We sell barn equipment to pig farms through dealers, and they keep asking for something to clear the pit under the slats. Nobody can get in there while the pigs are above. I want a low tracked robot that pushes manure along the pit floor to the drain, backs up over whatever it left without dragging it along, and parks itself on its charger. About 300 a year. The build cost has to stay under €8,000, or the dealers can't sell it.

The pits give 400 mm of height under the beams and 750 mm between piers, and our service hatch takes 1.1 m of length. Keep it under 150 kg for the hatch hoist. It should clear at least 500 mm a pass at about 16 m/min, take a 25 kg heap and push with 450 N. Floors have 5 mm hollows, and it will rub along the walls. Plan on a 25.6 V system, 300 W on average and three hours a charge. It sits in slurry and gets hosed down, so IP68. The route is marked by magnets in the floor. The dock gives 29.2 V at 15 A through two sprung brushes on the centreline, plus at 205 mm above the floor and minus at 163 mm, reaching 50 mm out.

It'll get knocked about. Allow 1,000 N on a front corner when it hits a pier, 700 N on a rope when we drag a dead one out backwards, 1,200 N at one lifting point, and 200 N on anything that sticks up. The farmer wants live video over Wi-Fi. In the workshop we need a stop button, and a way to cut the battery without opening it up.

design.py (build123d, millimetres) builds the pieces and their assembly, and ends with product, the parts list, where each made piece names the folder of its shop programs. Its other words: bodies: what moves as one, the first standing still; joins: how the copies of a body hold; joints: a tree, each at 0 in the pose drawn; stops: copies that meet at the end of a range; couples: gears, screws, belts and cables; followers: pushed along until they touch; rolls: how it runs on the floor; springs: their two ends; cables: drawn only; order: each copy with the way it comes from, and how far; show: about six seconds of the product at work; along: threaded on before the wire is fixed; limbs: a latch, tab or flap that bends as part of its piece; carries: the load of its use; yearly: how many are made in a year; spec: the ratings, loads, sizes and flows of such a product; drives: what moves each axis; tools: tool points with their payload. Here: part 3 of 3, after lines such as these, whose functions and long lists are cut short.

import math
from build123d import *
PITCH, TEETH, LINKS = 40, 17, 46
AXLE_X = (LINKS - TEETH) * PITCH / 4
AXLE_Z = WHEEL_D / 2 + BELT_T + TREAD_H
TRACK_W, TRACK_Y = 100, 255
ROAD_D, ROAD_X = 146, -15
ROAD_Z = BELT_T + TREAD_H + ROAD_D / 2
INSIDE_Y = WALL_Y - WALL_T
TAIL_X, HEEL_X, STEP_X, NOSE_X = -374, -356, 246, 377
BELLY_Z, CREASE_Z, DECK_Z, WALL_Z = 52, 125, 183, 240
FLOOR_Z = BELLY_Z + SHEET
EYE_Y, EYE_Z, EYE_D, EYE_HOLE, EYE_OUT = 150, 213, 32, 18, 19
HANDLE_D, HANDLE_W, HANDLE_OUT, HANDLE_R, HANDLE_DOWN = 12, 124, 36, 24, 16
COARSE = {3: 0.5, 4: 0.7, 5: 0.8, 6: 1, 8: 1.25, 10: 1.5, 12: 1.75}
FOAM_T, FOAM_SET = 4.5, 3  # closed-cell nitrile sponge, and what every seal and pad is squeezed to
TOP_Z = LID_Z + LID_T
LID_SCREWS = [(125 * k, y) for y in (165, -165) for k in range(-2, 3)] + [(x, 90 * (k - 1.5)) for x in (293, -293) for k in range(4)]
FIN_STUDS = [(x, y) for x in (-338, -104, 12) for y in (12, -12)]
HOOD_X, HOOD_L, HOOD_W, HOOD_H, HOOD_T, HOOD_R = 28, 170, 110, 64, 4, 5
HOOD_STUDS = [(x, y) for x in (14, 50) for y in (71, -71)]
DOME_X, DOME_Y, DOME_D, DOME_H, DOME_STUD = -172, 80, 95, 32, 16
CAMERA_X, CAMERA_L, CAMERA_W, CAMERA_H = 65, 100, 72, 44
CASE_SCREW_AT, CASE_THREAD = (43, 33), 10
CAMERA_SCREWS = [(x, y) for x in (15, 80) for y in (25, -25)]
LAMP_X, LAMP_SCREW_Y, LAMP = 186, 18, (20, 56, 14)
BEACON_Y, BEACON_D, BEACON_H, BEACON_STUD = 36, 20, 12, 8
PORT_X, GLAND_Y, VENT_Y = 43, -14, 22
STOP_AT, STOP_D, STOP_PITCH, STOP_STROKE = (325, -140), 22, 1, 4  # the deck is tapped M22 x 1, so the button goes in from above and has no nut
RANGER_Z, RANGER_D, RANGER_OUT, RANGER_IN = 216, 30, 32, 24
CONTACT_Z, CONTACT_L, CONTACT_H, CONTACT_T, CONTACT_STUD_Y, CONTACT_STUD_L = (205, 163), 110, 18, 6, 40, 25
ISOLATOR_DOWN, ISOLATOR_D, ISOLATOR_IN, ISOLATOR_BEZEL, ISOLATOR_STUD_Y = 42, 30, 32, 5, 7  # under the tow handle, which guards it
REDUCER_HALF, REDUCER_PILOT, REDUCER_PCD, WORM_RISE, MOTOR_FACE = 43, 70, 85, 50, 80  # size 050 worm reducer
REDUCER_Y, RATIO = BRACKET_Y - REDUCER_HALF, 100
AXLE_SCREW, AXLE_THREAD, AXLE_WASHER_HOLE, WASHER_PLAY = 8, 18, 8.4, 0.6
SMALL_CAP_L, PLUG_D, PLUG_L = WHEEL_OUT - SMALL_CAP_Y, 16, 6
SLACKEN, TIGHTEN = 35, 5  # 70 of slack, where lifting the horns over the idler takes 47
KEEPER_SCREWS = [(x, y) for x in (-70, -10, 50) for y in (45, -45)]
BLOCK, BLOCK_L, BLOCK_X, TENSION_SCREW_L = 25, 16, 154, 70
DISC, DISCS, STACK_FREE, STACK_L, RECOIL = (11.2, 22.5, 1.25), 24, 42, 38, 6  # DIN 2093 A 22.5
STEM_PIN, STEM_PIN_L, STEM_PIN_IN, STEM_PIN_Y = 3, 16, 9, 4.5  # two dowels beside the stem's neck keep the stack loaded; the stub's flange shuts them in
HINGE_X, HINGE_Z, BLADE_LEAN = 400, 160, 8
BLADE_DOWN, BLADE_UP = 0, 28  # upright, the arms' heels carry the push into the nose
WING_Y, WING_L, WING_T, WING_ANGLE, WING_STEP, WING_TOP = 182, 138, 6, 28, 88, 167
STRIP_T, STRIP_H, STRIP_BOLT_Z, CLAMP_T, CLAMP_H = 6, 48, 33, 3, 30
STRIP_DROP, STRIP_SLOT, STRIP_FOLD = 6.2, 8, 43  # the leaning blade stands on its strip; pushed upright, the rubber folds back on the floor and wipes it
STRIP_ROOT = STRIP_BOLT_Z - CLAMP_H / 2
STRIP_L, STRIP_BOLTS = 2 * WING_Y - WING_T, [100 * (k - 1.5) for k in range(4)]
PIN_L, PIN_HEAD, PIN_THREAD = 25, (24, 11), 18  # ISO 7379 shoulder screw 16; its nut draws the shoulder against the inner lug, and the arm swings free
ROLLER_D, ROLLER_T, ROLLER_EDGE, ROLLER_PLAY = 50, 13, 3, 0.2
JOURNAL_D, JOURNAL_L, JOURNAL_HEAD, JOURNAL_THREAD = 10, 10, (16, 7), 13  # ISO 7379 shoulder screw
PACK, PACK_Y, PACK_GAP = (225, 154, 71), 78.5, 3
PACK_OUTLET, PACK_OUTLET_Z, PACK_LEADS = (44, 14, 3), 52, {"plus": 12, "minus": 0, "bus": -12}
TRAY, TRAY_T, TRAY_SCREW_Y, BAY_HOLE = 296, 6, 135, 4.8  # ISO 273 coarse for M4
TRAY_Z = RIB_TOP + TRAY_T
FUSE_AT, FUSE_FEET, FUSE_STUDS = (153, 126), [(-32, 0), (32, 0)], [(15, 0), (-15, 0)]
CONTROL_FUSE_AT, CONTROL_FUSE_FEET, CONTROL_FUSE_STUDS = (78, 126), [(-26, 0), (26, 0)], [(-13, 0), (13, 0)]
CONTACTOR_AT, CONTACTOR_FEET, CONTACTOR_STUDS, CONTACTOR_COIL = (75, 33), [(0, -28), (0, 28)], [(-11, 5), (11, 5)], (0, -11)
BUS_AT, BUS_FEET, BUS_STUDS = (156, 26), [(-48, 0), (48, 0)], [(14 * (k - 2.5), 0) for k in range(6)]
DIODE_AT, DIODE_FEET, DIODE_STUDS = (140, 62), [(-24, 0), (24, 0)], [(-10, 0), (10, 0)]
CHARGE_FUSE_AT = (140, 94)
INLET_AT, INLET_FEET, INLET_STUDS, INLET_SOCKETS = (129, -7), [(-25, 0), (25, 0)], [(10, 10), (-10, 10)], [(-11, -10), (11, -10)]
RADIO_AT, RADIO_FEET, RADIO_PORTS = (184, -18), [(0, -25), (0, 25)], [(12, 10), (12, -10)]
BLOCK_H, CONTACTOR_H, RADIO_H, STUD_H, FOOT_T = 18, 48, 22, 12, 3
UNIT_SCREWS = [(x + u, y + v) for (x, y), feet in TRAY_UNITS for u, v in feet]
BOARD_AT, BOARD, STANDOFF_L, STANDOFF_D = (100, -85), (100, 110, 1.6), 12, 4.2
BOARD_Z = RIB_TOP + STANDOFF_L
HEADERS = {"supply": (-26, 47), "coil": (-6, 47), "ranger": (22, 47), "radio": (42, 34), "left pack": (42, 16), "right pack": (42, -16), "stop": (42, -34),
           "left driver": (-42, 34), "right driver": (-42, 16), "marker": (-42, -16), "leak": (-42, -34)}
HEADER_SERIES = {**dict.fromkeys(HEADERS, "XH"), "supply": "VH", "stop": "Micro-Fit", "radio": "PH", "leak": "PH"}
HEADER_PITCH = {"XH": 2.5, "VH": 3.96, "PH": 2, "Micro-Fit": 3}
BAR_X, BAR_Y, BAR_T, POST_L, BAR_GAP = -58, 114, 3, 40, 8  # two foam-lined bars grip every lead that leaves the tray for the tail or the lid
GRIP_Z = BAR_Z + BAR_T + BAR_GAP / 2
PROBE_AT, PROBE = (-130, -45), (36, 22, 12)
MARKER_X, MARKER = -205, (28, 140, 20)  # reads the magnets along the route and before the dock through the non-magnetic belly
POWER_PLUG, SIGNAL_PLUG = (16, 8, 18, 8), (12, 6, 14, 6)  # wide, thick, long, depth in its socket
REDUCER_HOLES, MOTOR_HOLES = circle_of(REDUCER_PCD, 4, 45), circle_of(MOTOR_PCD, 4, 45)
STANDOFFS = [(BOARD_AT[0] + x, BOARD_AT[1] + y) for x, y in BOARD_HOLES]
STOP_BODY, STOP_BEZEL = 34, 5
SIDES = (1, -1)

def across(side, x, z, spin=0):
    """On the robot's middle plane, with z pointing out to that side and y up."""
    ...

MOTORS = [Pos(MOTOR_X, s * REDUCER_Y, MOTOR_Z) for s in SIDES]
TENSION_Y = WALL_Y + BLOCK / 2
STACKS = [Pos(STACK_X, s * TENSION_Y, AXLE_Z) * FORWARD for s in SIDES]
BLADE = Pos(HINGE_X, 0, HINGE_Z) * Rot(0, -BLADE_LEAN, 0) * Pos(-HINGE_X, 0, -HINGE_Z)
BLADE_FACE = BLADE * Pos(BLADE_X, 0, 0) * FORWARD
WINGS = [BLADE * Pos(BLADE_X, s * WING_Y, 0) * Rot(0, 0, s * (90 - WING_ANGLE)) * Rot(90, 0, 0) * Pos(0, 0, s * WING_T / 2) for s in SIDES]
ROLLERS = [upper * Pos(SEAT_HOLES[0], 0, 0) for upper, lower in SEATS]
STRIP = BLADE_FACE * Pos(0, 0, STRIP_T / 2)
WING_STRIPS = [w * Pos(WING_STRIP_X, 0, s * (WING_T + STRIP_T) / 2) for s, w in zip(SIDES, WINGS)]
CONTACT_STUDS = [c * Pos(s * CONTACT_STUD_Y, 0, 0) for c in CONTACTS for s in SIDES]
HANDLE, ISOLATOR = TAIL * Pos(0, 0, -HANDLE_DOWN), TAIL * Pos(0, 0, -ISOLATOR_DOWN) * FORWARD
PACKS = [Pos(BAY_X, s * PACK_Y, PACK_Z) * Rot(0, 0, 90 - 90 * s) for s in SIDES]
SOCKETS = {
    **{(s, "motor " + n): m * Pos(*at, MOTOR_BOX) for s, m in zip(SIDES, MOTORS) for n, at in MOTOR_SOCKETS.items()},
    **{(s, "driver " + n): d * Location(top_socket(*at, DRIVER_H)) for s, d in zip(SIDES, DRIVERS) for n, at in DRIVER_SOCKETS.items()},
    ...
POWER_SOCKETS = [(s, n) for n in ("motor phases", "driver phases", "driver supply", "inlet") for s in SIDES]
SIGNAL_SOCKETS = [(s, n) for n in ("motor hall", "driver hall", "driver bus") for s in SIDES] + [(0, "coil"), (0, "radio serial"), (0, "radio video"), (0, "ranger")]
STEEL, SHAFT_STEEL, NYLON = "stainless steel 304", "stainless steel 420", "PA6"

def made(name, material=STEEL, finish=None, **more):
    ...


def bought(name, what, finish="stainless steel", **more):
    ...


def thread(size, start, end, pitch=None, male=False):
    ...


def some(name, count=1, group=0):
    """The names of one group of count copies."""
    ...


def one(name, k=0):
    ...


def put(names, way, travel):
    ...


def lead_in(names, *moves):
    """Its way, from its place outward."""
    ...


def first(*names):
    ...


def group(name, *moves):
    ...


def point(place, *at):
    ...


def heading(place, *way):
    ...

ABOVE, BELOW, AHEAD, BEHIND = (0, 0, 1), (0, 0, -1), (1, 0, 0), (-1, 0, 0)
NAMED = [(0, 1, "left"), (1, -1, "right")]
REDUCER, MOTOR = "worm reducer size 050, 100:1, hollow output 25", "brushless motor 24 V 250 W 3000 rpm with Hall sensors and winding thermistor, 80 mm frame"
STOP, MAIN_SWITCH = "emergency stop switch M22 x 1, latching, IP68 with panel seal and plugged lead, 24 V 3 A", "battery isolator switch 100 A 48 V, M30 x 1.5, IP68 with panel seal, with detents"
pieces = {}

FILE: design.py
for entry in [
    *[made(n) for n in ("Belly", "Nose deck", "Side plate", "Rim", "Cross rib", "Nose rib", "Battery cradle", "Drive pad", "Axle pad", "Bracket boss", "Slide rail", "Tension block",
                        "Inner lug", "Outer lug", "Recovery eye", "Tow handle", "Bearing housing", "Ring spacer", "Hub", "Hub cap", "Drive bracket", "Tension slide", "Slide keeper",
                        "Spring plunger", "Wheel hub", "Bearing spacer", "End washer", "Small cap", "Blade plate", "Blade rib", "Blade arm", "Wing", "Roller seat", "Clamp bar",
                        "Wing clamp bar", "Battery strap", "Lid", "Fin foot", "Fin", "Hood", "Cable bar", "Axle washer", "Ballast bar", "Eye backing")],
    *[made(n, SHAFT_STEEL) for n in ("Drive shaft", "Stub axle")], made("Contact bar", "phosphor bronze"),
    *[made(n, "HDPE", "black plastic") for n in ("Sprocket", "Idler", "Road wheel")],  # UHMW-PE, which takes up no water
    *[made(n, "acetal (POM)", "white plastic") for n in ("Wall roller", "Hinge bush")],
    *[made(n, "rubber NBR", "black rubber") for n in ("Track", "Scraper strip", "Wing strip", "Bay liner")],
    *[made(n, "foam", "black rubber") for n in ("Lid gasket", "Battery pad", "Foam strip")], made("Contact pad", "foam", "light grey rubber"),
    made("Tray", "aluminium 5052-H32"), made("Rating plate", "aluminium 5052-H32", "grey anodised aluminium"), made("Controller board", "FR4"),
    *[bought(n, "ISO4762 " + size) for n, size in (("Housing screw", "M8x20"), ("Stub screw", "M8x20"), ("Sprocket screw", "M8x30"),
                                                   ("Axle screw", f"M{AXLE_SCREW}x20"), ("Reducer screw", "M8x20"), ("Motor screw", "M6x16"), ("Keeper screw", "M6x14"),
                                                   ("Strap screw", "M4x6"), ("Tray screw", "M4x10"), ("Bar screw", "M4x20"), ("Unit screw", "M4x8"), ("Board screw", "M3x6"))],
    *[bought(n, "ISO7380 " + size) for n, size in (("Lid screw", "M6x12"), ("Strip screw", "M6x20"), ("Wing screw", "M6x25"), ("Cap screw", "M4x10"),
                                                   ("Lamp screw", "M4x10"), ("Camera screw", "M4x10"), ("Case screw", "M6x8"))],
    bought("Tension screw", f"ISO4017 M12x{TENSION_SCREW_L}"), bought("Wheel screw", "ISO10642 M4x20"), bought("Plunger pin", f"ISO2338 {STEM_PIN}x{STEM_PIN_L}"),
    bought("End screw", "ISO4017 M10x20"), bought("Contact nut", "ISO4035 M6"), bought("Terminal nut", "ISO7040 M6"), bought("Strip nut", "ISO7040 M6"), bought("Roller nut", "ISO4035 M8"),
    bought("Tension locknut", "ISO4035 M12"), bought("Hood nut", "DIN1587 M5"), bought("Standoff", f"STANDOFF M3x{STANDOFF_L}"),
    bought("Hood stud", "weld stud M5 x 10", material=STEEL, threads=[thread(5, (0, 0, 0), (0, 0, 10), male=True)]),
    bought("Contact stud", f"weld stud M6 x {CONTACT_STUD_L}, CuZn37", "brass", material="brass C260", threads=[thread(6, (0, 0, 0), (0, 0, CONTACT_STUD_L), male=True)]),
    bought("Camera seal", "bonded sealing washer M4, 4.5 x 7 x 1", material=STEEL),
    bought("Sprocket washer", "ISO7089 M8"), bought("Sprocket sleeve", "compression limiter M8, 8.4 x 14 x 20, knurled", material=STEEL), bought("Hinge nut", "ISO4035 M12"),
    bought("Recoil spring", f"stack of {DISCS} disc springs DIN 2093 A 22.5 x 11.2 x 1.25 in series, free length {STACK_FREE}, 850 N as fitted", material="stainless spring steel 301"),
    bought("Torque bush", "flanged rubber bush 16 x 32 x 14, 70 Shore A", "black rubber", material="rubber NBR"),
    bought("Shaft clip", "circlip DIN 471 25 x 1.2", material="spring steel", flexible=True),
    bought("Hinge screw", "shoulder screw ISO 7379 16 x 25, M12", material=STEEL, threads=[thread(12, (0, 0, 0), (0, 0, -PIN_THREAD), male=True)]),
    bought("Roller screw", "shoulder screw ISO 7379 10 x 10, M8", material=STEEL, threads=[thread(8, (0, 0, 0), (0, 0, -JOURNAL_THREAD), male=True)]),
    bought("Track cord", "endless steel cord ply 90 x 1840, 30 cords of 1.5 calendered in rubber, with spacing buttons", "black rubber", grams=650, flexible=True),
    bought("Bar post", f"hexagon spacer M4 x {POST_L}, male and female", material=STEEL, threads=[thread(4, (0, 0, 0), (0, 0, -TRAY_T), male=True), thread(4, (0, 0, POST_L), (0, 0, POST_L - 10))]),
    bought("Bar spacer", f"spacer sleeve 4.3 x 8 x {BAR_GAP}", material=STEEL),
    bought("Gasket limiter", "spacer ring 6.4 x 10 x 3", material=STEEL),
    bought("Housing ring", "ORING 70x3", "black rubber", material="rubber NBR"), bought("Cap ring", "ORING 44x2", "black rubber", material="rubber NBR"),
    bought("Drive seal", "shaft seal DIN 3760 AS 30 x 47 x 7", "black rubber", material="rubber NBR"),
    bought("Wheel seal", "shaft seal DIN 3760 AS 32 x 42 x 7", "black rubber", material="rubber NBR"),
    bought("Drive bearing inner", "ball bearing 6206-2RS", grams=65), bought("Drive bearing outer", "ball bearing 6206-2RS", grams=135),
    bought("Wheel bearing inner", "ball bearing 6005-2RS", grams=28), bought("Wheel bearing outer", "ball bearing 6005-2RS", grams=52),
    bought("Drive circlip", "circlip DIN 472 62 x 2", material="spring steel", flexible=True), bought("Wheel circlip", "circlip DIN 472 47 x 1.75", material="spring steel", flexible=True),
    bought("Hub key", "parallel key DIN 6885 A 8 x 7 x 28", material=STEEL), bought("Reducer key", "parallel key DIN 6885 A 8 x 7 x 70", material=STEEL),
    bought("Grease plug", "self-sealing screw plug M16 x 1.5, hexagon socket", "black plastic", material=NYLON, threads=[thread(PLUG_D, (0, 0, 0), (0, 0, -PLUG_L), 1.5, True)]),
    bought("Insulating sleeve", "shouldered insulating sleeve M6, 10 x 7", "white plastic", material=NYLON),
    bought("Reducer case", REDUCER, "blue paint", grams=2200,
           threads=[thread(8, (x, s * REDUCER_HALF, z), (x, s * (REDUCER_HALF - 14), z)) for s in SIDES for x, z in REDUCER_HOLES]
           + [thread(6, (MOTOR_FACE, y, WORM_RISE + z), (MOTOR_FACE - 10, y, WORM_RISE + z)) for y, z in MOTOR_HOLES]),
    bought("Worm wheel", REDUCER, "bronze", grams=950), bought("Worm", REDUCER, "steel", grams=350),
    bought("Motor stator", MOTOR, "black paint", grams=1900), bought("Motor rotor", MOTOR, "steel", grams=700),
    bought("Battery pack", "LiFePO4 battery pack 25.6 V 20 Ah 30 A with protection, 40 A fuse, thermistor, CAN, handles and plugged leads", "#2456a6 plastic", grams=4800),
    bought("Motor driver", "brushless motor driver 24 V, 15 A, 30 A peak, CAN", "black paint", grams=380),
    bought("Main fuse", "MIDI fuse 60 A 32 V in its holder", "black plastic", grams=55), bought("Control fuse", "blade fuse 3 A 32 V in its holder", "black plastic", grams=25),
    bought("Charge fuse", "blade fuse 20 A 32 V in its holder", "black plastic", grams=25), bought("Pack inlet", "twin keyed power socket 2 x 60 A with two M5 studs", "yellow plastic", grams=60),
    bought("Isolator", MAIN_SWITCH, "black plastic", grams=110, threads=[thread(ISOLATOR_D, (0, 0, 0), (0, 0, -ISOLATOR_IN), 1.5, True)]), bought("Isolator key", MAIN_SWITCH, "black plastic", grams=15),
    bought("Contactor", "sealed DC contactor 100 A, coil 24 V 3 W", "dark grey plastic", grams=190), bought("Minus bus", "busbar terminal block 100 A, six M5 studs", "black plastic", grams=110),
    bought("Charge diode", "ideal diode module 40 V 30 A", "dark grey plastic", grams=50), bought("Radio", "Wi-Fi client 2.4 GHz, 24 V 3 W, with a serial port, a powered Ethernet port and two antenna ports", "aluminium", grams=70),
    bought("Leak probe", "water leak sensor 3.3 V with two-core lead", "white plastic", grams=15), bought("Marker sensor", "magnetic guide sensor, 16 points, 24 V 1 W, RS-485", "black plastic", grams=110),
    bought("Power plug", "keyed power plug 60 A", "yellow plastic", material=NYLON, grams=6), bought("Signal plug", "keyed signal plug, 2 to 8 poles, 3 A", "white plastic", material=NYLON, grams=2),
    bought("Stop button", STOP, grams=45, threads=[thread(STOP_D, (0, 0, 0), (0, 0, -16), STOP_PITCH, True)]), bought("Stop knob", STOP, "#6e1512 plastic", grams=15),
    bought("Ranger", "laser range sensor M30 x 1.5, class 1, 1 degree beam, 24 V 1 W, IP68, RS-485, with panel seal", grams=130, threads=[thread(RANGER_D, (0, 0, 0), (0, 0, -RANGER_IN), 1.5, True)]),
    bought("Panel nut", "panel nut M30 x 1.5", material=STEEL, threads=[thread(RANGER_D, (0, 0, 0), (0, 0, 5), 1.5)]),
    bought("Camera", "sealed network camera 24 V 3 W, powered over Ethernet, IP68, with two lamp outputs", "black plastic", grams=380,
           threads=[thread(4, (x, y, 0), (x, y, 9)) for x, y in CAMERA_SCREWS]
           + [thread(6, *[point(across(s, *CASE_SCREW_AT), 0, 0, CAMERA_W / 2 - deep) for deep in (0, CASE_THREAD)]) for s in SIDES]),
    bought("Lamp", "sealed bar lamp 24 V 3 W, IP68", "aluminium", grams=45, threads=[thread(4, (0, s * LAMP_SCREW_Y, 0), (0, s * LAMP_SCREW_Y, -9)) for s in SIDES]),
    bought("Status light", "panel indicator light 24 V 0.3 W, IP68, M8 stud", "white plastic", grams=8, threads=[thread(BEACON_STUD, (0, 0, 0), (0, 0, -BEACON_STUD), 0.75, True)]),
    bought("Light nut", "panel nut M8 x 0.75", material=STEEL, threads=[thread(BEACON_STUD, (0, 0, 0), (0, 0, 3), 0.75)]),
    bought("Antenna dome", "puck antenna 2.4 GHz, 95 x 32, IP68, M16 stud with seal", "#efe6d4 plastic", grams=150, threads=[thread(DOME_STUD, (0, 0, 0), (0, 0, -DOME_STUD), 1.5, True)]),
    bought("Dome nut", "locknut M16 x 1.5", material=STEEL, threads=[thread(DOME_STUD, (0, 0, 0), (0, 0, 5), 1.5)]),
    bought("Gland", "GLAND M12", "black plastic"), bought("Vent", "membrane vent M12 x 1.5, IP68", "black plastic", grams=4, threads=[thread(12, (0, 0, 0), (0, 0, -10), 1.5, True)]),
    bought("Port nut", "gland locknut M12 x 1.5", material=STEEL, threads=[thread(12, (0, 0, 0), (0, 0, 4), 1.5)]),
]:
    pieces.update(entry)

bodies = {"hull": ["Belly-1"], "stop knob": ["Stop knob-1"], "isolator key": ["Isolator key-1"],
          "blade": ["Blade plate-1", "Blade rib-1", "Scraper strip-1", "Clamp bar-1", *some("Roller seat", 4), *some("Strip screw", 4), *some("Wing screw", 4), *some("Strip nut", 8),
                    *[c for n in ("Blade arm", "Wing", "Roller screw", "Roller nut", "Wing strip", "Wing clamp bar", "Hinge bush") for c in some(n, 2)]]}
# The rubber below the clamp bars folds back on the floor.
limbs = [{"name": name, "of": copy, "box": [[-STRIP_L, -STRIP_H, -STRIP_T], [STRIP_L, STRIP_ROOT, STRIP_T]], "at": point(place, 0, STRIP_ROOT, s * STRIP_T / 2),
          "axis": heading(place, s, 0, 0), "range": [0, STRIP_FOLD]}
         for name, copy, place, s in (("lip", "Scraper strip-1", STRIP, 1), *[(f"{side} lip", one("Wing strip", k), WING_STRIPS[k], s) for k, s, side in NAMED])]
FOLDED = {limb["name"]: STRIP_FOLD for limb in limbs}
# The blade floats. Its weight stands it on the floor, the manure pushes it upright on its heels, it trails up over what it meets while backing, and falls again.
joints = [{"name": "blade", "type": "hinge", "on": "hull", "moves": "blade", "at": [HINGE_X, 0, HINGE_Z], "axis": [0, -1, 0],
           "range": [BLADE_DOWN - BLADE_LEAN, BLADE_UP - BLADE_LEAN], "after": FOLDED, "holds_by": "load"},
          {"name": "stop knob", "type": "slide", "on": "hull", "moves": "stop knob", "at": [*STOP_AT, DECK_Z], "axis": BELOW, "range": [0, STOP_STROKE], "holds_by": ["Stop knob-1", "Stop button-1"]},
          {"name": "isolator key", "type": "hinge", "on": "hull", "moves": "isolator key", "at": point(ISOLATOR, 0, 0, 0), "axis": heading(ISOLATOR, 0, 0, -1), "range": [0, 90],
           "holds_by": ["Isolator key-1", "Isolator-1"]}]
stops = [{"joint": "blade", "at": a - BLADE_LEAN, "between": ["Blade arm-1", "Belly-1"]} for a in (BLADE_DOWN, BLADE_UP)]
couples, followers, drives, springs = [], [], [], []

# The studs are stud-welded; all other welds are TIG fillets, and those of the hull and of the pads on it are closed seams.
# Cut edges that a hand meets are tumbled or chamfered before welding, and every screw without a locknut goes in with threadlocker.
joins = [[a, b, "weld"] for a, b in [
    ("Nose deck-1", "Belly-1"), ("Rim-1", "Belly-1"), ("Rim-1", "Nose deck-1"), ("Tow handle-1", "Belly-1"), ("Battery cradle-1", "Belly-1"), ("Fin-1", "Fin foot-1"), ("Blade rib-1", "Blade plate-1"),
    *[(c, "Belly-1") for c in some("Cross rib", 2) + some("Nose rib", 2) + some("Inner lug", 2) + some("Outer lug", 2) + some("Ballast bar", 2)],
    *[(one("Recovery eye", k), one("Eye backing", k)) for k in range(2)], *[(c, n) for c in some("Eye backing", 2) for n in ("Nose deck-1", "Rim-1")]]]
joins += [["Battery pad-1", "Battery cradle-1", "glue"], ["Bay liner-5", "Battery pack-1", "glue"], ["Rating plate-1", "Nose deck-1", "glue"]]
joins += [[c, "Belly-1", "glue"] for c in ("Leak probe-1", "Marker sensor-1", "Contact pad-1")]
joins += [[one("Foam strip", 2 + k), one("Cable bar", k), "glue"] for k in range(2)]
joins += [[c, "Tray-1", "press"] for c in some("Standoff", len(STANDOFFS))] + [[c, "Lid-1", "weld"] for c in some("Hood stud", len(HOOD_STUDS + FIN_STUDS))]
joins += [[one("Contact stud", k), one("Contact bar", k // 2), "weld"] for k in range(4)]
HOSTS = {"motor": "Motor stator", "driver": "Motor driver", "inlet": "Pack inlet", "coil": "Contactor", "radio": "Radio", "ranger": "Ranger"}
for name, sockets in (("Power plug", POWER_SOCKETS), ("Signal plug", SIGNAL_SOCKETS)):
    joins += [[one(name, k), one(HOSTS[n.split()[0]], int(s < 0 and n != "inlet")), "press"] for k, (s, n) in enumerate(sockets)]

walls, cartridges, gearmotors, wheels = [], [], [], []
for k, s, side in NAMED:
    out, inward, y = (0, s, 0), (0, -s, 0), s * TRACK_Y
    wall, shaft, housing = one("Side plate", k), one("Drive shaft", k), one("Bearing housing", k)
    pads = [one(n, k) for n in ("Drive pad", "Axle pad", "Slide rail", "Tension block")]
    inner, outer, seals = some("Drive bearing inner", 2, k), some("Drive bearing outer", 2, k), some("Drive seal", 2, k)
    joins += [[c, wall, "weld"] for c in ["Belly-1", "Nose deck-1", "Rim-1", *some("Cross rib", 2), *some("Nose rib", 2), *pads, one("Bracket boss", k), one("Eye backing", k)]]
    joins += [[c, "Blade plate-1", "weld"] for c in [one("Blade arm", k), one("Wing", k)]]
    joins += [[c, one("Wing", k), "weld"] for c in [*some("Roller seat", 2, k), "Blade rib-1"]]
    joins += [[c, shaft, "press"] for c in inner] + [[c, housing, "press"] for c in seals]
    joins += [[one("Hinge bush", k), one("Blade arm", k), "press"], [one("Track", k), one("Track cord", k), "overmould"]]
    joins += [[one("Torque bush", k), one(n, k), "press"] for n in ("Drive bracket", "Bracket boss")] + [[c, one("Sprocket", k), "press"] for c in some("Sprocket sleeve", 6, k)]
    joins += [[one("Foam strip", k), one("Battery strap", k), "glue"], [one("Bay liner", k), "Battery cradle-1", "glue"], [one("Bay liner", 2 + k), one("Cross rib", k), "glue"]]
    bodies[f"{side} sprocket"] = [*[one(n, k) for n in ("Sprocket", "Drive shaft", "Hub key", "Reducer key", "Hub", "Hub cap", "Worm wheel", "Shaft clip")], *inner, *some("Sprocket sleeve", 6, k),
                                  *some("Sprocket washer", 6, k), *some("Sprocket screw", 6, k), *some("Cap screw", 3, k), one("End washer", k), one("End screw", k)]
    bodies[f"{side} rotor"] = [one("Motor rotor", k), one("Worm", k)]
    bodies[f"{side} slide"] = [one("Tension slide", k), one("Stub axle", k), *some("Stub screw", 4, k), *some("Wheel bearing inner", 2, k),
                               one("Bearing spacer", k), one("Axle washer", k), one("Axle screw", k), one("Recoil spring", k), *some("Plunger pin", 2, k)]
    bodies[f"{side} plunger"] = [one("Spring plunger", k)]
    bodies[f"{side} tension screw"] = [one("Tension screw", k)]
    bodies[f"{side} roller"] = [one("Wall roller", k)]
    turns = 360 / COARSE[12]
    joints += [
        {"name": f"{side} sprocket", "type": "hinge", "on": "hull", "moves": f"{side} sprocket", "at": [-AXLE_X, y, AXLE_Z], "axis": [0, 1, 0]},
        {"name": f"{side} rotor", "type": "hinge", "on": "hull", "moves": f"{side} rotor", "at": point(MOTORS[k], 0, 0, 0), "axis": AHEAD},
        {"name": f"{side} tension screw", "type": "screw", "on": "hull", "moves": f"{side} tension screw", "at": [BLOCK_X, s * TENSION_Y, AXLE_Z], "axis": AHEAD,
         "pitch": COARSE[12], "range": [-TENSION_SCREW_L * turns, TIGHTEN * turns], "comes_out": True, "holds_by": [one("Tension locknut", k), one("Tension screw", k)]},
        {"name": f"{side} tension", "type": "slide", "on": "hull", "moves": f"{side} slide", "at": [AXLE_X, s * TENSION_Y, AXLE_Z], "axis": AHEAD, "range": [-SLACKEN, TIGHTEN]},
        {"name": f"{side} recoil", "type": "slide", "on": f"{side} slide", "moves": f"{side} plunger", "at": point(STACKS[k], 0, 0, STACK_L), "axis": AHEAD, "range": [0, RECOIL]},
        {"name": f"{side} idler", "type": "hinge", "on": f"{side} slide", "moves": f"{side} idler", "at": [AXLE_X, y, AXLE_Z], "axis": [0, 1, 0]},
        {"name": f"{side} road wheel", "type": "hinge", "on": "hull", "moves": f"{side} road wheel", "at": [ROAD_X, y, ROAD_Z], "axis": [0, 1, 0]},
        {"name": f"{side} roller", "type": "hinge", "on": "blade", "moves": f"{side} roller", "at": point(ROLLERS[k], 0, 0, ROLLER_T / 2), "axis": heading(ROLLERS[k], 0, 0, 1)},
    ]
    stops += [{"joint": f"{side} tension", "at": at, "between": [one("Tension slide", k), one("Slide rail", k)]} for at in (-SLACKEN, TIGHTEN)]
    stops += [{"joint": f"{side} recoil", "at": at, "between": [one("Spring plunger", k), c]} for at, c in ((0, one("Plunger pin", 2 * k)), (RECOIL, one("Tension slide", k)))]
    springs.append({"copy": one("Recoil spring", k), "from": [f"{side} plunger", point(STACKS[k], 0, 0, 0)], "to": [f"{side} slide", point(STACKS[k], 0, 0, STACK_L)]})
    couples += [{"follows": f"{side} rotor", "drive": f"{side} sprocket", "ratio": RATIO, "between": [one("Worm", k), one("Worm wheel", k)], "unit": True}]
    followers.append({"joint": f"{side} tension", "between": [one("Spring plunger", k), one("Tension screw", k)], "toward": -1})  # the taut track pulls it on the screw, not a spring or its weight
    # 0.8 N m x 100 x 56% efficiency, at 2400 rpm; the driver gives twice the rated current for a moment.
    # A 20 minute route at the mean load warms a gearmotor (3.7 kJ/K, 95 W) by 31 K at most, and it cools on the dock; the thermistor cuts the current back at 90 C.
    drives.append({"joint": f"{side} sprocket", "by": [one("Motor stator", k), one("Motor rotor", k)], "rated": 45, "peak": 90, "speed": 144, "brake": False})
    walls += [group(f"{side} wall", first(wall), put(pads, out, 30), put(one("Bracket boss", k), inward, 30)), put(f"@{side} wall", out, 60)]
    cartridges += [
        group(f"{side} spindle", first(shaft), put([inner[0], outer[0]], inward, 140), put(one("Ring spacer", k), out, 100), put([inner[1], outer[1]], out, 80)),
        group(f"{side} cartridge", first(housing), put(seals[1], inward, 80), put(seals[0], inward, 80), put(f"@{side} spindle", inward, 120),
              put(one("Drive circlip", k), inward, 120), put(one("Housing ring", k), inward, 130), put([one("Hub key", k), one("Reducer key", k)], (-s, 0, 0), 20)),
        put(f"@{side} cartridge", out, 140), put(some("Housing screw", 6, k), out, 30)]
    gearmotors += [
        group(f"{side} gearmotor", first(one("Reducer case", k), one("Worm wheel", k), one("Worm", k)), put([one("Motor stator", k), one("Motor rotor", k)], AHEAD, 40),
              put(some("Motor screw", 4, k), AHEAD, 25), put(one("Drive bracket", k), out, 20), put(some("Reducer screw", 4, k), out, 25), put(one("Torque bush", k), out, 20)),
        lead_in(f"@{side} gearmotor", (0, -s * 113, 0), (12, 0, 0), (0, 0, 220)), lead_in(one("Shaft clip", k), (0, -s * 30, 0), (0, 0, 160))]
    wheels += [group(f"{side} slide", first(one("Tension slide", k)), put(one("Recoil spring", k), BEHIND, 20), put(one("Spring plunger", k), BEHIND, 60), put(some("Plunger pin", 2, k), out, 20)),
               put(f"@{side} slide", out, 30), put(one("Slide keeper", k), out, 30), put(some("Keeper screw", len(KEEPER_SCREWS), k), out, 20),
               group(f"{side} tensioner", first(one("Tension screw", k)), put(one("Tension locknut", k), AHEAD, 75)), put(f"@{side} tensioner", BEHIND, 62),
               put(one("Hub", k), out, 40), put(one("End washer", k), out, 10), put(one("End screw", k), out, 25),
               group(f"{side} sprocket", first(one("Sprocket", k)), put(some("Sprocket sleeve", 6, k), out, 40)), put(f"@{side} sprocket", out, 100),
               put(some("Sprocket washer", 6, k), out, 20), put(some("Sprocket screw", 6, k), out, 45), put(one("Hub cap", k), out, 10), put(some("Cap screw", 3, k), out, 15)]
    for j, name in ((k, "Idler"), (2 + k, "Road wheel")):
        wheel, hub, body = one(name, k), one("Wheel hub", j), f"{side} {name.lower()}"
        inner, outer = some("Wheel bearing inner", 2, j), some("Wheel bearing outer", 2, j)
        bodies[body] = [wheel, hub, *outer, *some("Wheel screw", 4, j), *[one(n, j) for n in ("Wheel seal", "Wheel circlip", "Small cap", "Cap ring", "Grease plug")]]
        joins += [[c, hub, "press"] for c in [wheel, *outer, one("Wheel seal", j), one("Small cap", j)]]
        couples.append({"follows": body, "drive": f"{side} sprocket", "between": [wheel, one("Sprocket", k)], "belt": one("Track", k)})
        wheels += [put(one("Stub axle", j), out, 20), put(some("Stub screw", 4, j), out, 30),
                   group(f"{body} cap", first(one("Small cap", j)), put(one("Cap ring", j), out, 12)),
                   group(body, first(hub), put(one("Wheel seal", j), out, 80), put([inner[0], outer[0]], out, 70), put(one("Bearing spacer", j), out, 60),
                         put([inner[1], outer[1]], out, 40), put(one("Wheel circlip", j), out, 25), put(one("Axle washer", j), out, 25), put(f"@{body} cap", out, 25),
                         put(wheel, out, 90), put(some("Wheel screw", 4, j), inward, 35)),
                   put(f"@{body}", out, 80), put(one("Axle screw", j), out, 40), put(one("Grease plug", j), out, 12)]
    wheels += [group(f"{side} track", first(one("Track cord", k)), {"put": [one("Track", k)], "in_place": "poured"}),  # pressed and cured round the ply
               {"put": [f"@{side} track"], "in_place": "wound"}]  # an endless band, laid in the sprocket and lifted over the idler while that is run back

BLADE_AHEAD, BLADE_BEHIND, BLADE_ABOVE = heading(BLADE, 1, 0, 0), heading(BLADE, -1, 0, 0), heading(BLADE, 0, 0, 1)
blade_steps = [first("Blade plate-1"), put(some("Blade arm", 2), BLADE_BEHIND, 40)]
for k, s, side in NAMED:
    blade_steps += [group(f"{side} wing", first(one("Wing", k)), put(some("Roller seat", 2, k), heading(WINGS[k], 0, 0, -s), 20)), put(f"@{side} wing", BLADE_AHEAD, 40)]
blade_steps += [put("Blade rib-1", BLADE_BEHIND, 70), put("Scraper strip-1", BLADE_AHEAD, 90), put("Clamp bar-1", BLADE_AHEAD, 90), put(some("Strip screw", 4), BLADE_AHEAD, 25), put(some("Strip nut", 4), BLADE_BEHIND, 15)]
for k, s, side in NAMED:
    face = heading(WINGS[k], 0, 0, s)
    blade_steps += [put(one(n, k), heading(WINGS[k], 1, 0, 0), 140) for n in ("Wing strip", "Wing clamp bar")]
    blade_steps += [put(some("Wing screw", 2, k), face, 30), put(some("Strip nut", 2, 2 + k), heading(WINGS[k], 0, 0, -s), 15), put(one("Hinge bush", k), (0, -s, 0), 20)]
blade_steps += [put(some(n, 2), BLADE_ABOVE, 20) for n in ("Wall roller", "Roller screw")] + [put(some("Roller nut", 2), heading(BLADE, 0, 0, -1), 15)]

order = [
    first("Belly-1"), put(some("Ballast bar", 2), ABOVE, 150), put("Battery cradle-1", ABOVE, 60), put(some("Cross rib", 2), ABOVE, 120), *[lead_in(c, (-40, 0, 0), (0, 0, 150)) for c in some("Nose rib", 2)], *walls, put("Nose deck-1", ABOVE, 80), put(some("Eye backing", 2), BEHIND, 30), put("Rim-1", ABOVE, 30),
    put(some("Inner lug", 2) + some("Outer lug", 2), AHEAD, 30), put(some("Recovery eye", 2), AHEAD, 30), put("Tow handle-1", heading(HANDLE, 1, 0, 0), 30),
    *cartridges,
    lead_in(some("Insulating sleeve", 4), (60, 0, 0), (0, 0, 130)), put("Contact pad-1", BEHIND, 15),
    *[m for k, pole in enumerate(("plus", "minus")) for m in (group(f"{pole} contact", first(one("Contact bar", k)), put(some("Contact stud", 2, k), AHEAD, 10)), put(f"@{pole} contact", BEHIND, 30))],
    *[lead_in(some(n, 4), (60, 0, 0), (0, 0, 130)) for n in ("Contact nut", "Terminal nut")],
    put(["Stop button-1", "Stop knob-1"], ABOVE, 45),
    put("Ranger-1", AHEAD, 35), lead_in("Panel nut-1", (-60, 0, 0), (0, 0, 90)), put("Rating plate-1", ABOVE, 10),
    *gearmotors, put(["Leak probe-1", "Marker sensor-1"], ABOVE, 220), *wheels,
    put(["Isolator-1", "Isolator key-1"], heading(ISOLATOR, 0, 0, 1), 55), lead_in("Panel nut-2", heading(ISOLATOR, 0, 0, -70), (0, 0, 200)),
    put("Battery pad-1", ABOVE, 60),
    *[lead_in(one("Bay liner", k), (0, -s * 30, 0), (0, 0, 220)) for k, s, side in NAMED], *[lead_in(one("Bay liner", 2 + k), (-s * 30, 0, 0), (0, 0, 180)) for k, s, side in NAMED],
    group("left pack", first("Battery pack-1"), put("Bay liner-5", (0, -1, 0), 10)),
    *[lead_in(pack, (0, 0, 95), (0, -s * 60, 0), (0, 0, 120)) for pack, s in (("@left pack", 1), ("Battery pack-2", -1))],
    *[m for k, s, side in NAMED for m in (group(f"{side} strap", first(one("Battery strap", k)), put(one("Foam strip", k), BELOW, 10)), put(f"@{side} strap", ABOVE, 140))],
    put(some("Strap screw", 4), ABOVE, 20),
    group("tray", first("Tray-1"), put(some("Standoff", len(STANDOFFS)), BELOW, 15), put(some("Bar post", 2), ABOVE, 15),
          put([*some("Motor driver", 2), "Main fuse-1", "Control fuse-1", "Charge fuse-1", "Pack inlet-1", "Contactor-1", "Minus bus-1", "Charge diode-1", "Radio-1"], ABOVE, 20),
          put(some("Unit screw", len(UNIT_SCREWS)), ABOVE, 30), put("Controller board-1", ABOVE, 20), put(some("Board screw", len(STANDOFFS)), ABOVE, 15)),
    put("@tray", ABOVE, 120), put(some("Tray screw", 4), ABOVE, 20),
    put(some("Power plug", 6) + some("Signal plug", 9), ABOVE, 15), lead_in("Signal plug-10", (-30, 0, 0), (0, 0, 60)),
    put("Cable bar-1", ABOVE, 20), put("Foam strip-3", ABOVE, 10), put(some("Bar spacer", 2), ABOVE, 15),
    group("upper bar", first("Cable bar-2"), put("Foam strip-4", BELOW, 10)), put("@upper bar", ABOVE, 20), put(some("Bar screw", 2), ABOVE, 25),
    put(some("Power plug", 2, 3), ABOVE, 15),  # the packs are plugged in last and pulled first: until then every stud is dead
    put("Lid gasket-1", ABOVE, 20), put(some("Gasket limiter", len(LID_SCREWS)), ABOVE, 10),
    group("hood", first("Hood-1"), put("Lamp-1", BELOW, 20), put(some("Lamp screw", 2) + ["Status light-1"], ABOVE, 15), put("Light nut-1", BELOW, 15)),
    group("fin", first("Fin foot-1"), put("Fin-1", ABOVE, 20)),
    group("lid", first("Lid-1"), put(some("Hood stud", len(HOOD_STUDS + FIN_STUDS)), ABOVE, 15), put("@fin", ABOVE, 20),
          put([*some("Antenna dome", 2), "Gland-1", "Vent-1", "Camera-1"], ABOVE, 25), put(some("Dome nut", 2) + some("Port nut", 2) + some("Camera seal", 4), BELOW, 20),
          put(some("Camera screw", 4), BELOW, 20), *[put(one("Case screw", k), (0, s, 0), 15) for k, s, side in NAMED],
          put("@hood", ABOVE, 70), put(some("Hood nut", len(HOOD_STUDS + FIN_STUDS)), ABOVE, 15)),
    put("@lid", ABOVE, 60), put(some("Lid screw", len(LID_SCREWS)), ABOVE, 20),
    group("blade", *blade_steps), put("@blade", AHEAD, 80),
    *[m for k, s, side in NAMED for m in (put(one("Hinge screw", k), (0, s, 0), 50), lead_in(one("Hinge nut", k), (0, -s * 14, 0), (0, 0, 60)))],
]


def lead(d, finish, *corners):
    """A cable along these corners, bent round each at a little over three diameters."""
    spots = [Vector(c) for c in corners]
    ways = [(b - a).normalized() for a, b in zip(spots, spots[1:])]
    through = [(spots[0], ways[0])]
    for spot, a, b in zip(spots[1:], ways, ways[1:]):
        run = 3.3 * d * math.tan(math.radians(a.get_angle(b)) / 2)
        through += [(spot - a * run, a), (spot + b * run, b)]
    through.append((spots[-1], ways[-1]))
    return {"d": d, "finish": finish, "through": [["hull", list(p), list(w)] for p, w in through]}


def hop(d, finish, start, end, z, *by):
    """A cable that rises from start, runs at height z and drops on end."""
    return lead(d, finish, start, *[(x, y, z) for x, y, *_ in (start, *by, end)], end)


def pack_lead(d, finish, k, name, end, z, *by):
    """A pack's own lead, which climbs between the tray and the wall."""
    start, wall = (point(PACKS[k], PACK_LEADS[name], y, PACK_OUTLET_Z) for y in (PACK[1] / 2 + PACK_OUTLET[2], INSIDE_Y - PACK_Y - 4))
    return lead(d, finish, start, wall, *[(x, y, z) for x, y, *_ in (wall, *by, end)], end)


def plugged(side, name, pole=0):
    size = POWER_PLUG if (side, name) in POWER_SOCKETS else SIGNAL_PLUG
    return point(SOCKETS[side, name], pole * size[0] / 4, 0, size[2] - size[3])


def studs(at, places, high=BLOCK_H):
    return [(at[0] + x, at[1] + y, TRAY_Z + high + STUD_H) for x, y in places]


def header(name, pole=0):
    """On the board's header of that name; the poles lie along the nearest edge."""
    (x, y), off = HEADERS[name], pole * HEADER_PITCH[HEADER_SERIES[name]] / 2
    return BOARD_AT[0] + x + off * (abs(y) > abs(x)), BOARD_AT[1] + y + off * (abs(y) < abs(x)), BOARD_Z + BOARD[2]


RISER_X, RED, BLACK, GREY = 228, "red rubber", "black rubber", "grey rubber"
fuse, control_fuse, minus, diode = studs(FUSE_AT, FUSE_STUDS), studs(CONTROL_FUSE_AT, CONTROL_FUSE_STUDS), studs(BUS_AT, BUS_STUDS), studs(DIODE_AT, DIODE_STUDS)
inlet, charge_fuse = studs(INLET_AT, INLET_STUDS), studs(CHARGE_FUSE_AT, CONTROL_FUSE_STUDS)
isolator = [[point(ISOLATOR, -s * ISOLATOR_STUD_Y, 0, -ISOLATOR_IN - STUD_H - off) for off in (45, 0)] for s in SIDES]
contactor, ports = studs(CONTACTOR_AT, CONTACTOR_STUDS, CONTACTOR_H), studs(RADIO_AT, RADIO_PORTS, RADIO_H)
charge = [point(CONTACT_STUDS[k], 0, 0, FOAM_SET - CONTACT_STUD_L) for k in (0, 3)]
gland, lens_z = (PORT_X, GLAND_Y), TOP_Z + CAMERA_H - 6
probe, marker, ranger = (*PROBE_AT, FLOOR_Z + PROBE[2]), (MARKER_X, -62, FLOOR_Z + MARKER[2]), plugged(0, "ranger")

# Pack rail: two 25.6 V packs in parallel, 60 A together, each behind its own 40 A fuse; their 6 mm2 leads end in shrouded plugs on top of the tray, and with these pulled every stud is dead.
# From the inlet 10 mm2 run to the minus bus, and through the 60 A fuse and the isolator to the contactor.
# Drive rail: 25.6 V behind the contactor, 13 A rated and 26 A peak a driver, on 6 mm2; each driver feeds its motor by a three-core lead and reads its Hall sensors and thermistor by a six-core lead.
# Control rail: 25.6 V, 2 A from behind the isolator through the 3 A fuse to the board, which makes 5 V, 1 A and 3.3 V, 0.3 A (processor, gyroscope, leak probe).
# Stop circuit: control rail, stop button, contactor coil and the board's switch lie in series, so the button or the watchdog cuts both drives. The worms hold; there are no brakes.
# Drivers and packs report over CAN; ranger and marker sensor take the control rail and RS-485 by four-core leads, with a TVS array at each header.
# The radio takes the control rail and the board's serial line, feeds both domes by coaxial leads, and carries the camera's supply and live video by an Ethernet lead; the camera feeds lamp and status light.
# Charge rail: 29.2 V, 15 A from the upper contact through the diode and the 20 A fuse to the switched side of the isolator, and back from the minus bus to the lower contact, on 4 mm2.
# Ring lugs with their boots and the plugs in the board's headers belong to the leads, and are left out
cables = [
    hop(6, RED, inlet[0], fuse[0], 220), hop(6, BLACK, inlet[1], minus[3], 207),
    lead(6, RED, fuse[1], (*fuse[1][:2], 208), (60, 78, 208), (10, 78, 208), (-30, 78, GRIP_Z), (-80, 78, GRIP_Z), (-150, 58, 212), *isolator[0]),
    lead(6, RED, contactor[0], (*contactor[0][:2], 240), (12, 38, 240), (-36, 38, GRIP_Z), (-200, 42, GRIP_Z), *isolator[1]),
    hop(4, RED, contactor[0], control_fuse[1], 248), hop(2, RED, control_fuse[0], header("supply", -1), 196, (46, 100), (46, -10)),
    hop(2, BLACK, minus[2], header("supply", 1), 194, (135, 15), (100, 12)),
    lead(4, RED, charge[0], (-300, *charge[0][1:]), (-240, 4, GRIP_Z), (103, 4, GRIP_Z), (103, 50, GRIP_Z), (*diode[0][:2], GRIP_Z), diode[0]),
    hop(4, RED, diode[1], charge_fuse[1], 202), hop(4, RED, charge_fuse[0], contactor[0], 243),
    lead(4, BLACK, charge[1], (-300, *charge[1][1:]), (-230, -3, GRIP_Z), (20, -3, GRIP_Z), (110, -7, GRIP_Z), (155, -7, GRIP_Z), (*minus[4][:2], GRIP_Z), minus[4]),
    hop(2.5, GREY, plugged(0, "radio serial"), header("radio"), 200),
    lead(4, GREY, ranger, (ranger[0] - 30, 0, RANGER_Z), (ranger[0] - 30, -40, RANGER_Z), (*header("ranger")[:2], RANGER_Z), header("ranger")),
    hop(4, GREY, marker, header("marker"), GRIP_Z, (-15, -62), (20, -72)),
    lead(4, BLACK, (CAMERA_X, GLAND_Y, lens_z), (*gland, lens_z), (*gland, 228), (-150, GLAND_Y, 228), (-150, GLAND_Y, 130), (-105, GLAND_Y, 130), (-105, GLAND_Y, GRIP_Z), (-30, GLAND_Y, GRIP_Z), (0, GLAND_Y, 217),
         (92, GLAND_Y, 217), (108, GLAND_Y, 236), (*plugged(0, "radio video")[:2], 236), plugged(0, "radio video")),
    lead(2.5, BLACK, (LAMP_X - LAMP[0] / 2, 0, TOP_Z + CAMERA_H + 11), (CAMERA_X + 60, 0, TOP_Z + CAMERA_H + 11), (CAMERA_X + 60, 0, TOP_Z + CAMERA_H)),
    lead(2.5, BLACK, (LAMP_X, BEACON_Y, TOP_Z + HOOD_H - BEACON_STUD), (LAMP_X, BEACON_Y, TOP_Z + 36), (LAMP_X - 12, BEACON_Y + 11, TOP_Z + 22), (CAMERA_X + 70, BEACON_Y + 11, TOP_Z + 22),
         (CAMERA_X + 70, CAMERA_W / 2, TOP_Z + 22)),
    lead(2.5, GREY, probe, (*PROBE_AT, 110), (PROBE_AT[0], -70, 150), (PROBE_AT[0], -70, GRIP_Z), (-15, -72, GRIP_Z), (30, -125, GRIP_Z), (*header("leak")[:2], GRIP_Z), header("leak")),
]
for k, s, side in NAMED:
    dome, stop = (DOME_X, s * DOME_Y), (STOP_AT[0], STOP_AT[1] + 4 * s)
    cables += [
        pack_lead(5, RED, k, "plus", plugged(s, "inlet", s), 216 + 7 * k, *[[(110, 150), (110, 20)], [(120, -70)]][k]),
        pack_lead(5, BLACK, k, "minus", plugged(s, "inlet", -s), 216 + 7 * k, *[[(103, 146), (103, 18)], [(130, -80)]][k]),
        pack_lead(3, GREY, k, "bus", header(f"{side} pack"), 230 - 32 * k, *[[(120, 146), (206, 60), (206, -50)], []][k]),
        hop(5, RED, contactor[1], plugged(s, "driver supply", 1), 236, *[(80, -25)][:k]), hop(5, BLACK, minus[k], plugged(s, "driver supply", -1), 224 + 6 * k),
        hop(7, BLACK, plugged(s, "motor phases"), plugged(s, "driver phases"), 249), hop(4, GREY, plugged(s, "motor hall"), plugged(s, "driver hall"), 239),
        hop(3, GREY, plugged(s, "driver bus"), header(f"{side} driver"), 213),
        hop(1.6, RED if s > 0 else BLACK, plugged(0, "coil", s), header("coil", s), 221),
        lead(1.6, RED if s > 0 else BLACK, (*stop, DECK_Z - STOP_BODY), (*stop, 135), (RISER_X, stop[1], 135), (RISER_X, stop[1], 190), (*header("stop", s)[:2], 190), header("stop", s)),
        lead(3, BLACK, (*dome, TOP_Z - DOME_STUD), (*dome, 226), (DOME_X, s * 28, 226), (DOME_X, s * 28, 110), (-120, s * 28, 110), (-120, s * 28, GRIP_Z),
             (-36, s * 28, GRIP_Z), (-36, s * 28, 243), (0, s * 4 - 2, 243), (130, s * 4 - 2, 243), (*ports[k][:2], 243), ports[k]),
    ]

ROLL = 360 / (TEETH * PITCH)  # degrees of a sprocket to a millimetre of track


def run(distance):
    spin = 360 * distance / (math.pi * ROLLER_D)
    return {"roll": distance, "left sprocket": distance * ROLL, "right sprocket": distance * ROLL, "left roller": spin, "right roller": -spin}


product = {
    "name": "Tracked under-slat manure pusher",
    "yearly": 300,
    "pieces": pieces, "bodies": bodies, "joins": joins, "joints": joints, "stops": stops, "couples": couples, "followers": followers, "limbs": limbs, "springs": springs, "drives": drives, "cables": cables, "order": order,
    "rolls": {"along": AHEAD, "wheels": []},
    "tools": [{"on": "Blade plate-1", "at": point(BLADE_FACE, 0, STRIP_H, 0), "payload_kg": 25}],  # the manure is pushed along the floor, not carried
    "carries": [{"on": ["Blade plate-1"], "newtons": 450, "way": BEHIND}],
    "show": [{"move": {**run(50), **FOLDED}, "seconds": 0.25, "steady": True},
             {"move": {**run(120), "blade": BLADE_DOWN - BLADE_LEAN}, "seconds": 0.3, "steady": True},
             {"move": run(700), "seconds": 2.3, "steady": True},
             {"move": {**run(450), "blade": BLADE_UP - BLADE_LEAN, **dict.fromkeys(FOLDED, 0)}, "seconds": 1, "steady": True},
             {"move": run(200), "seconds": 1, "steady": True},
             {"move": {**run(0), "blade": 0}, "seconds": 0.8, "steady": True}],
    "spec": {"grams": 130000,
             "volts": 25.6, "watts": 300,  # the mean over a run; both drives at their rating draw 670
             "ip": 68, "run_hours": 3,
             "loads": [*[{"joint": f"{side} sprocket", "newton_metres": 90} for k, s, side in NAMED],
                       {"on": "Tow handle-1", "newtons": 700, "way": BEHIND, "at": point(HANDLE, HANDLE_OUT, 0, 0)},  # dragged with both worms locked
                       {"on": "Recovery eye-1", "newtons": 1200, "way": ABOVE, "at": [STEP_X + EYE_OUT, EYE_Y, EYE_Z + EYE_HOLE / 2]},
                       {"on": "Wing-1", "newtons": 1000, "way": BEHIND, "at": point(WINGS[0], WING_L, STRIP_H, 0)},  # a wing tip strikes a pier at working speed
                       {"on": "Hood-1", "newtons": 200, "way": BELOW, "at": [LAMP_X, 0, TOP_Z + HOOD_H]}]},
}
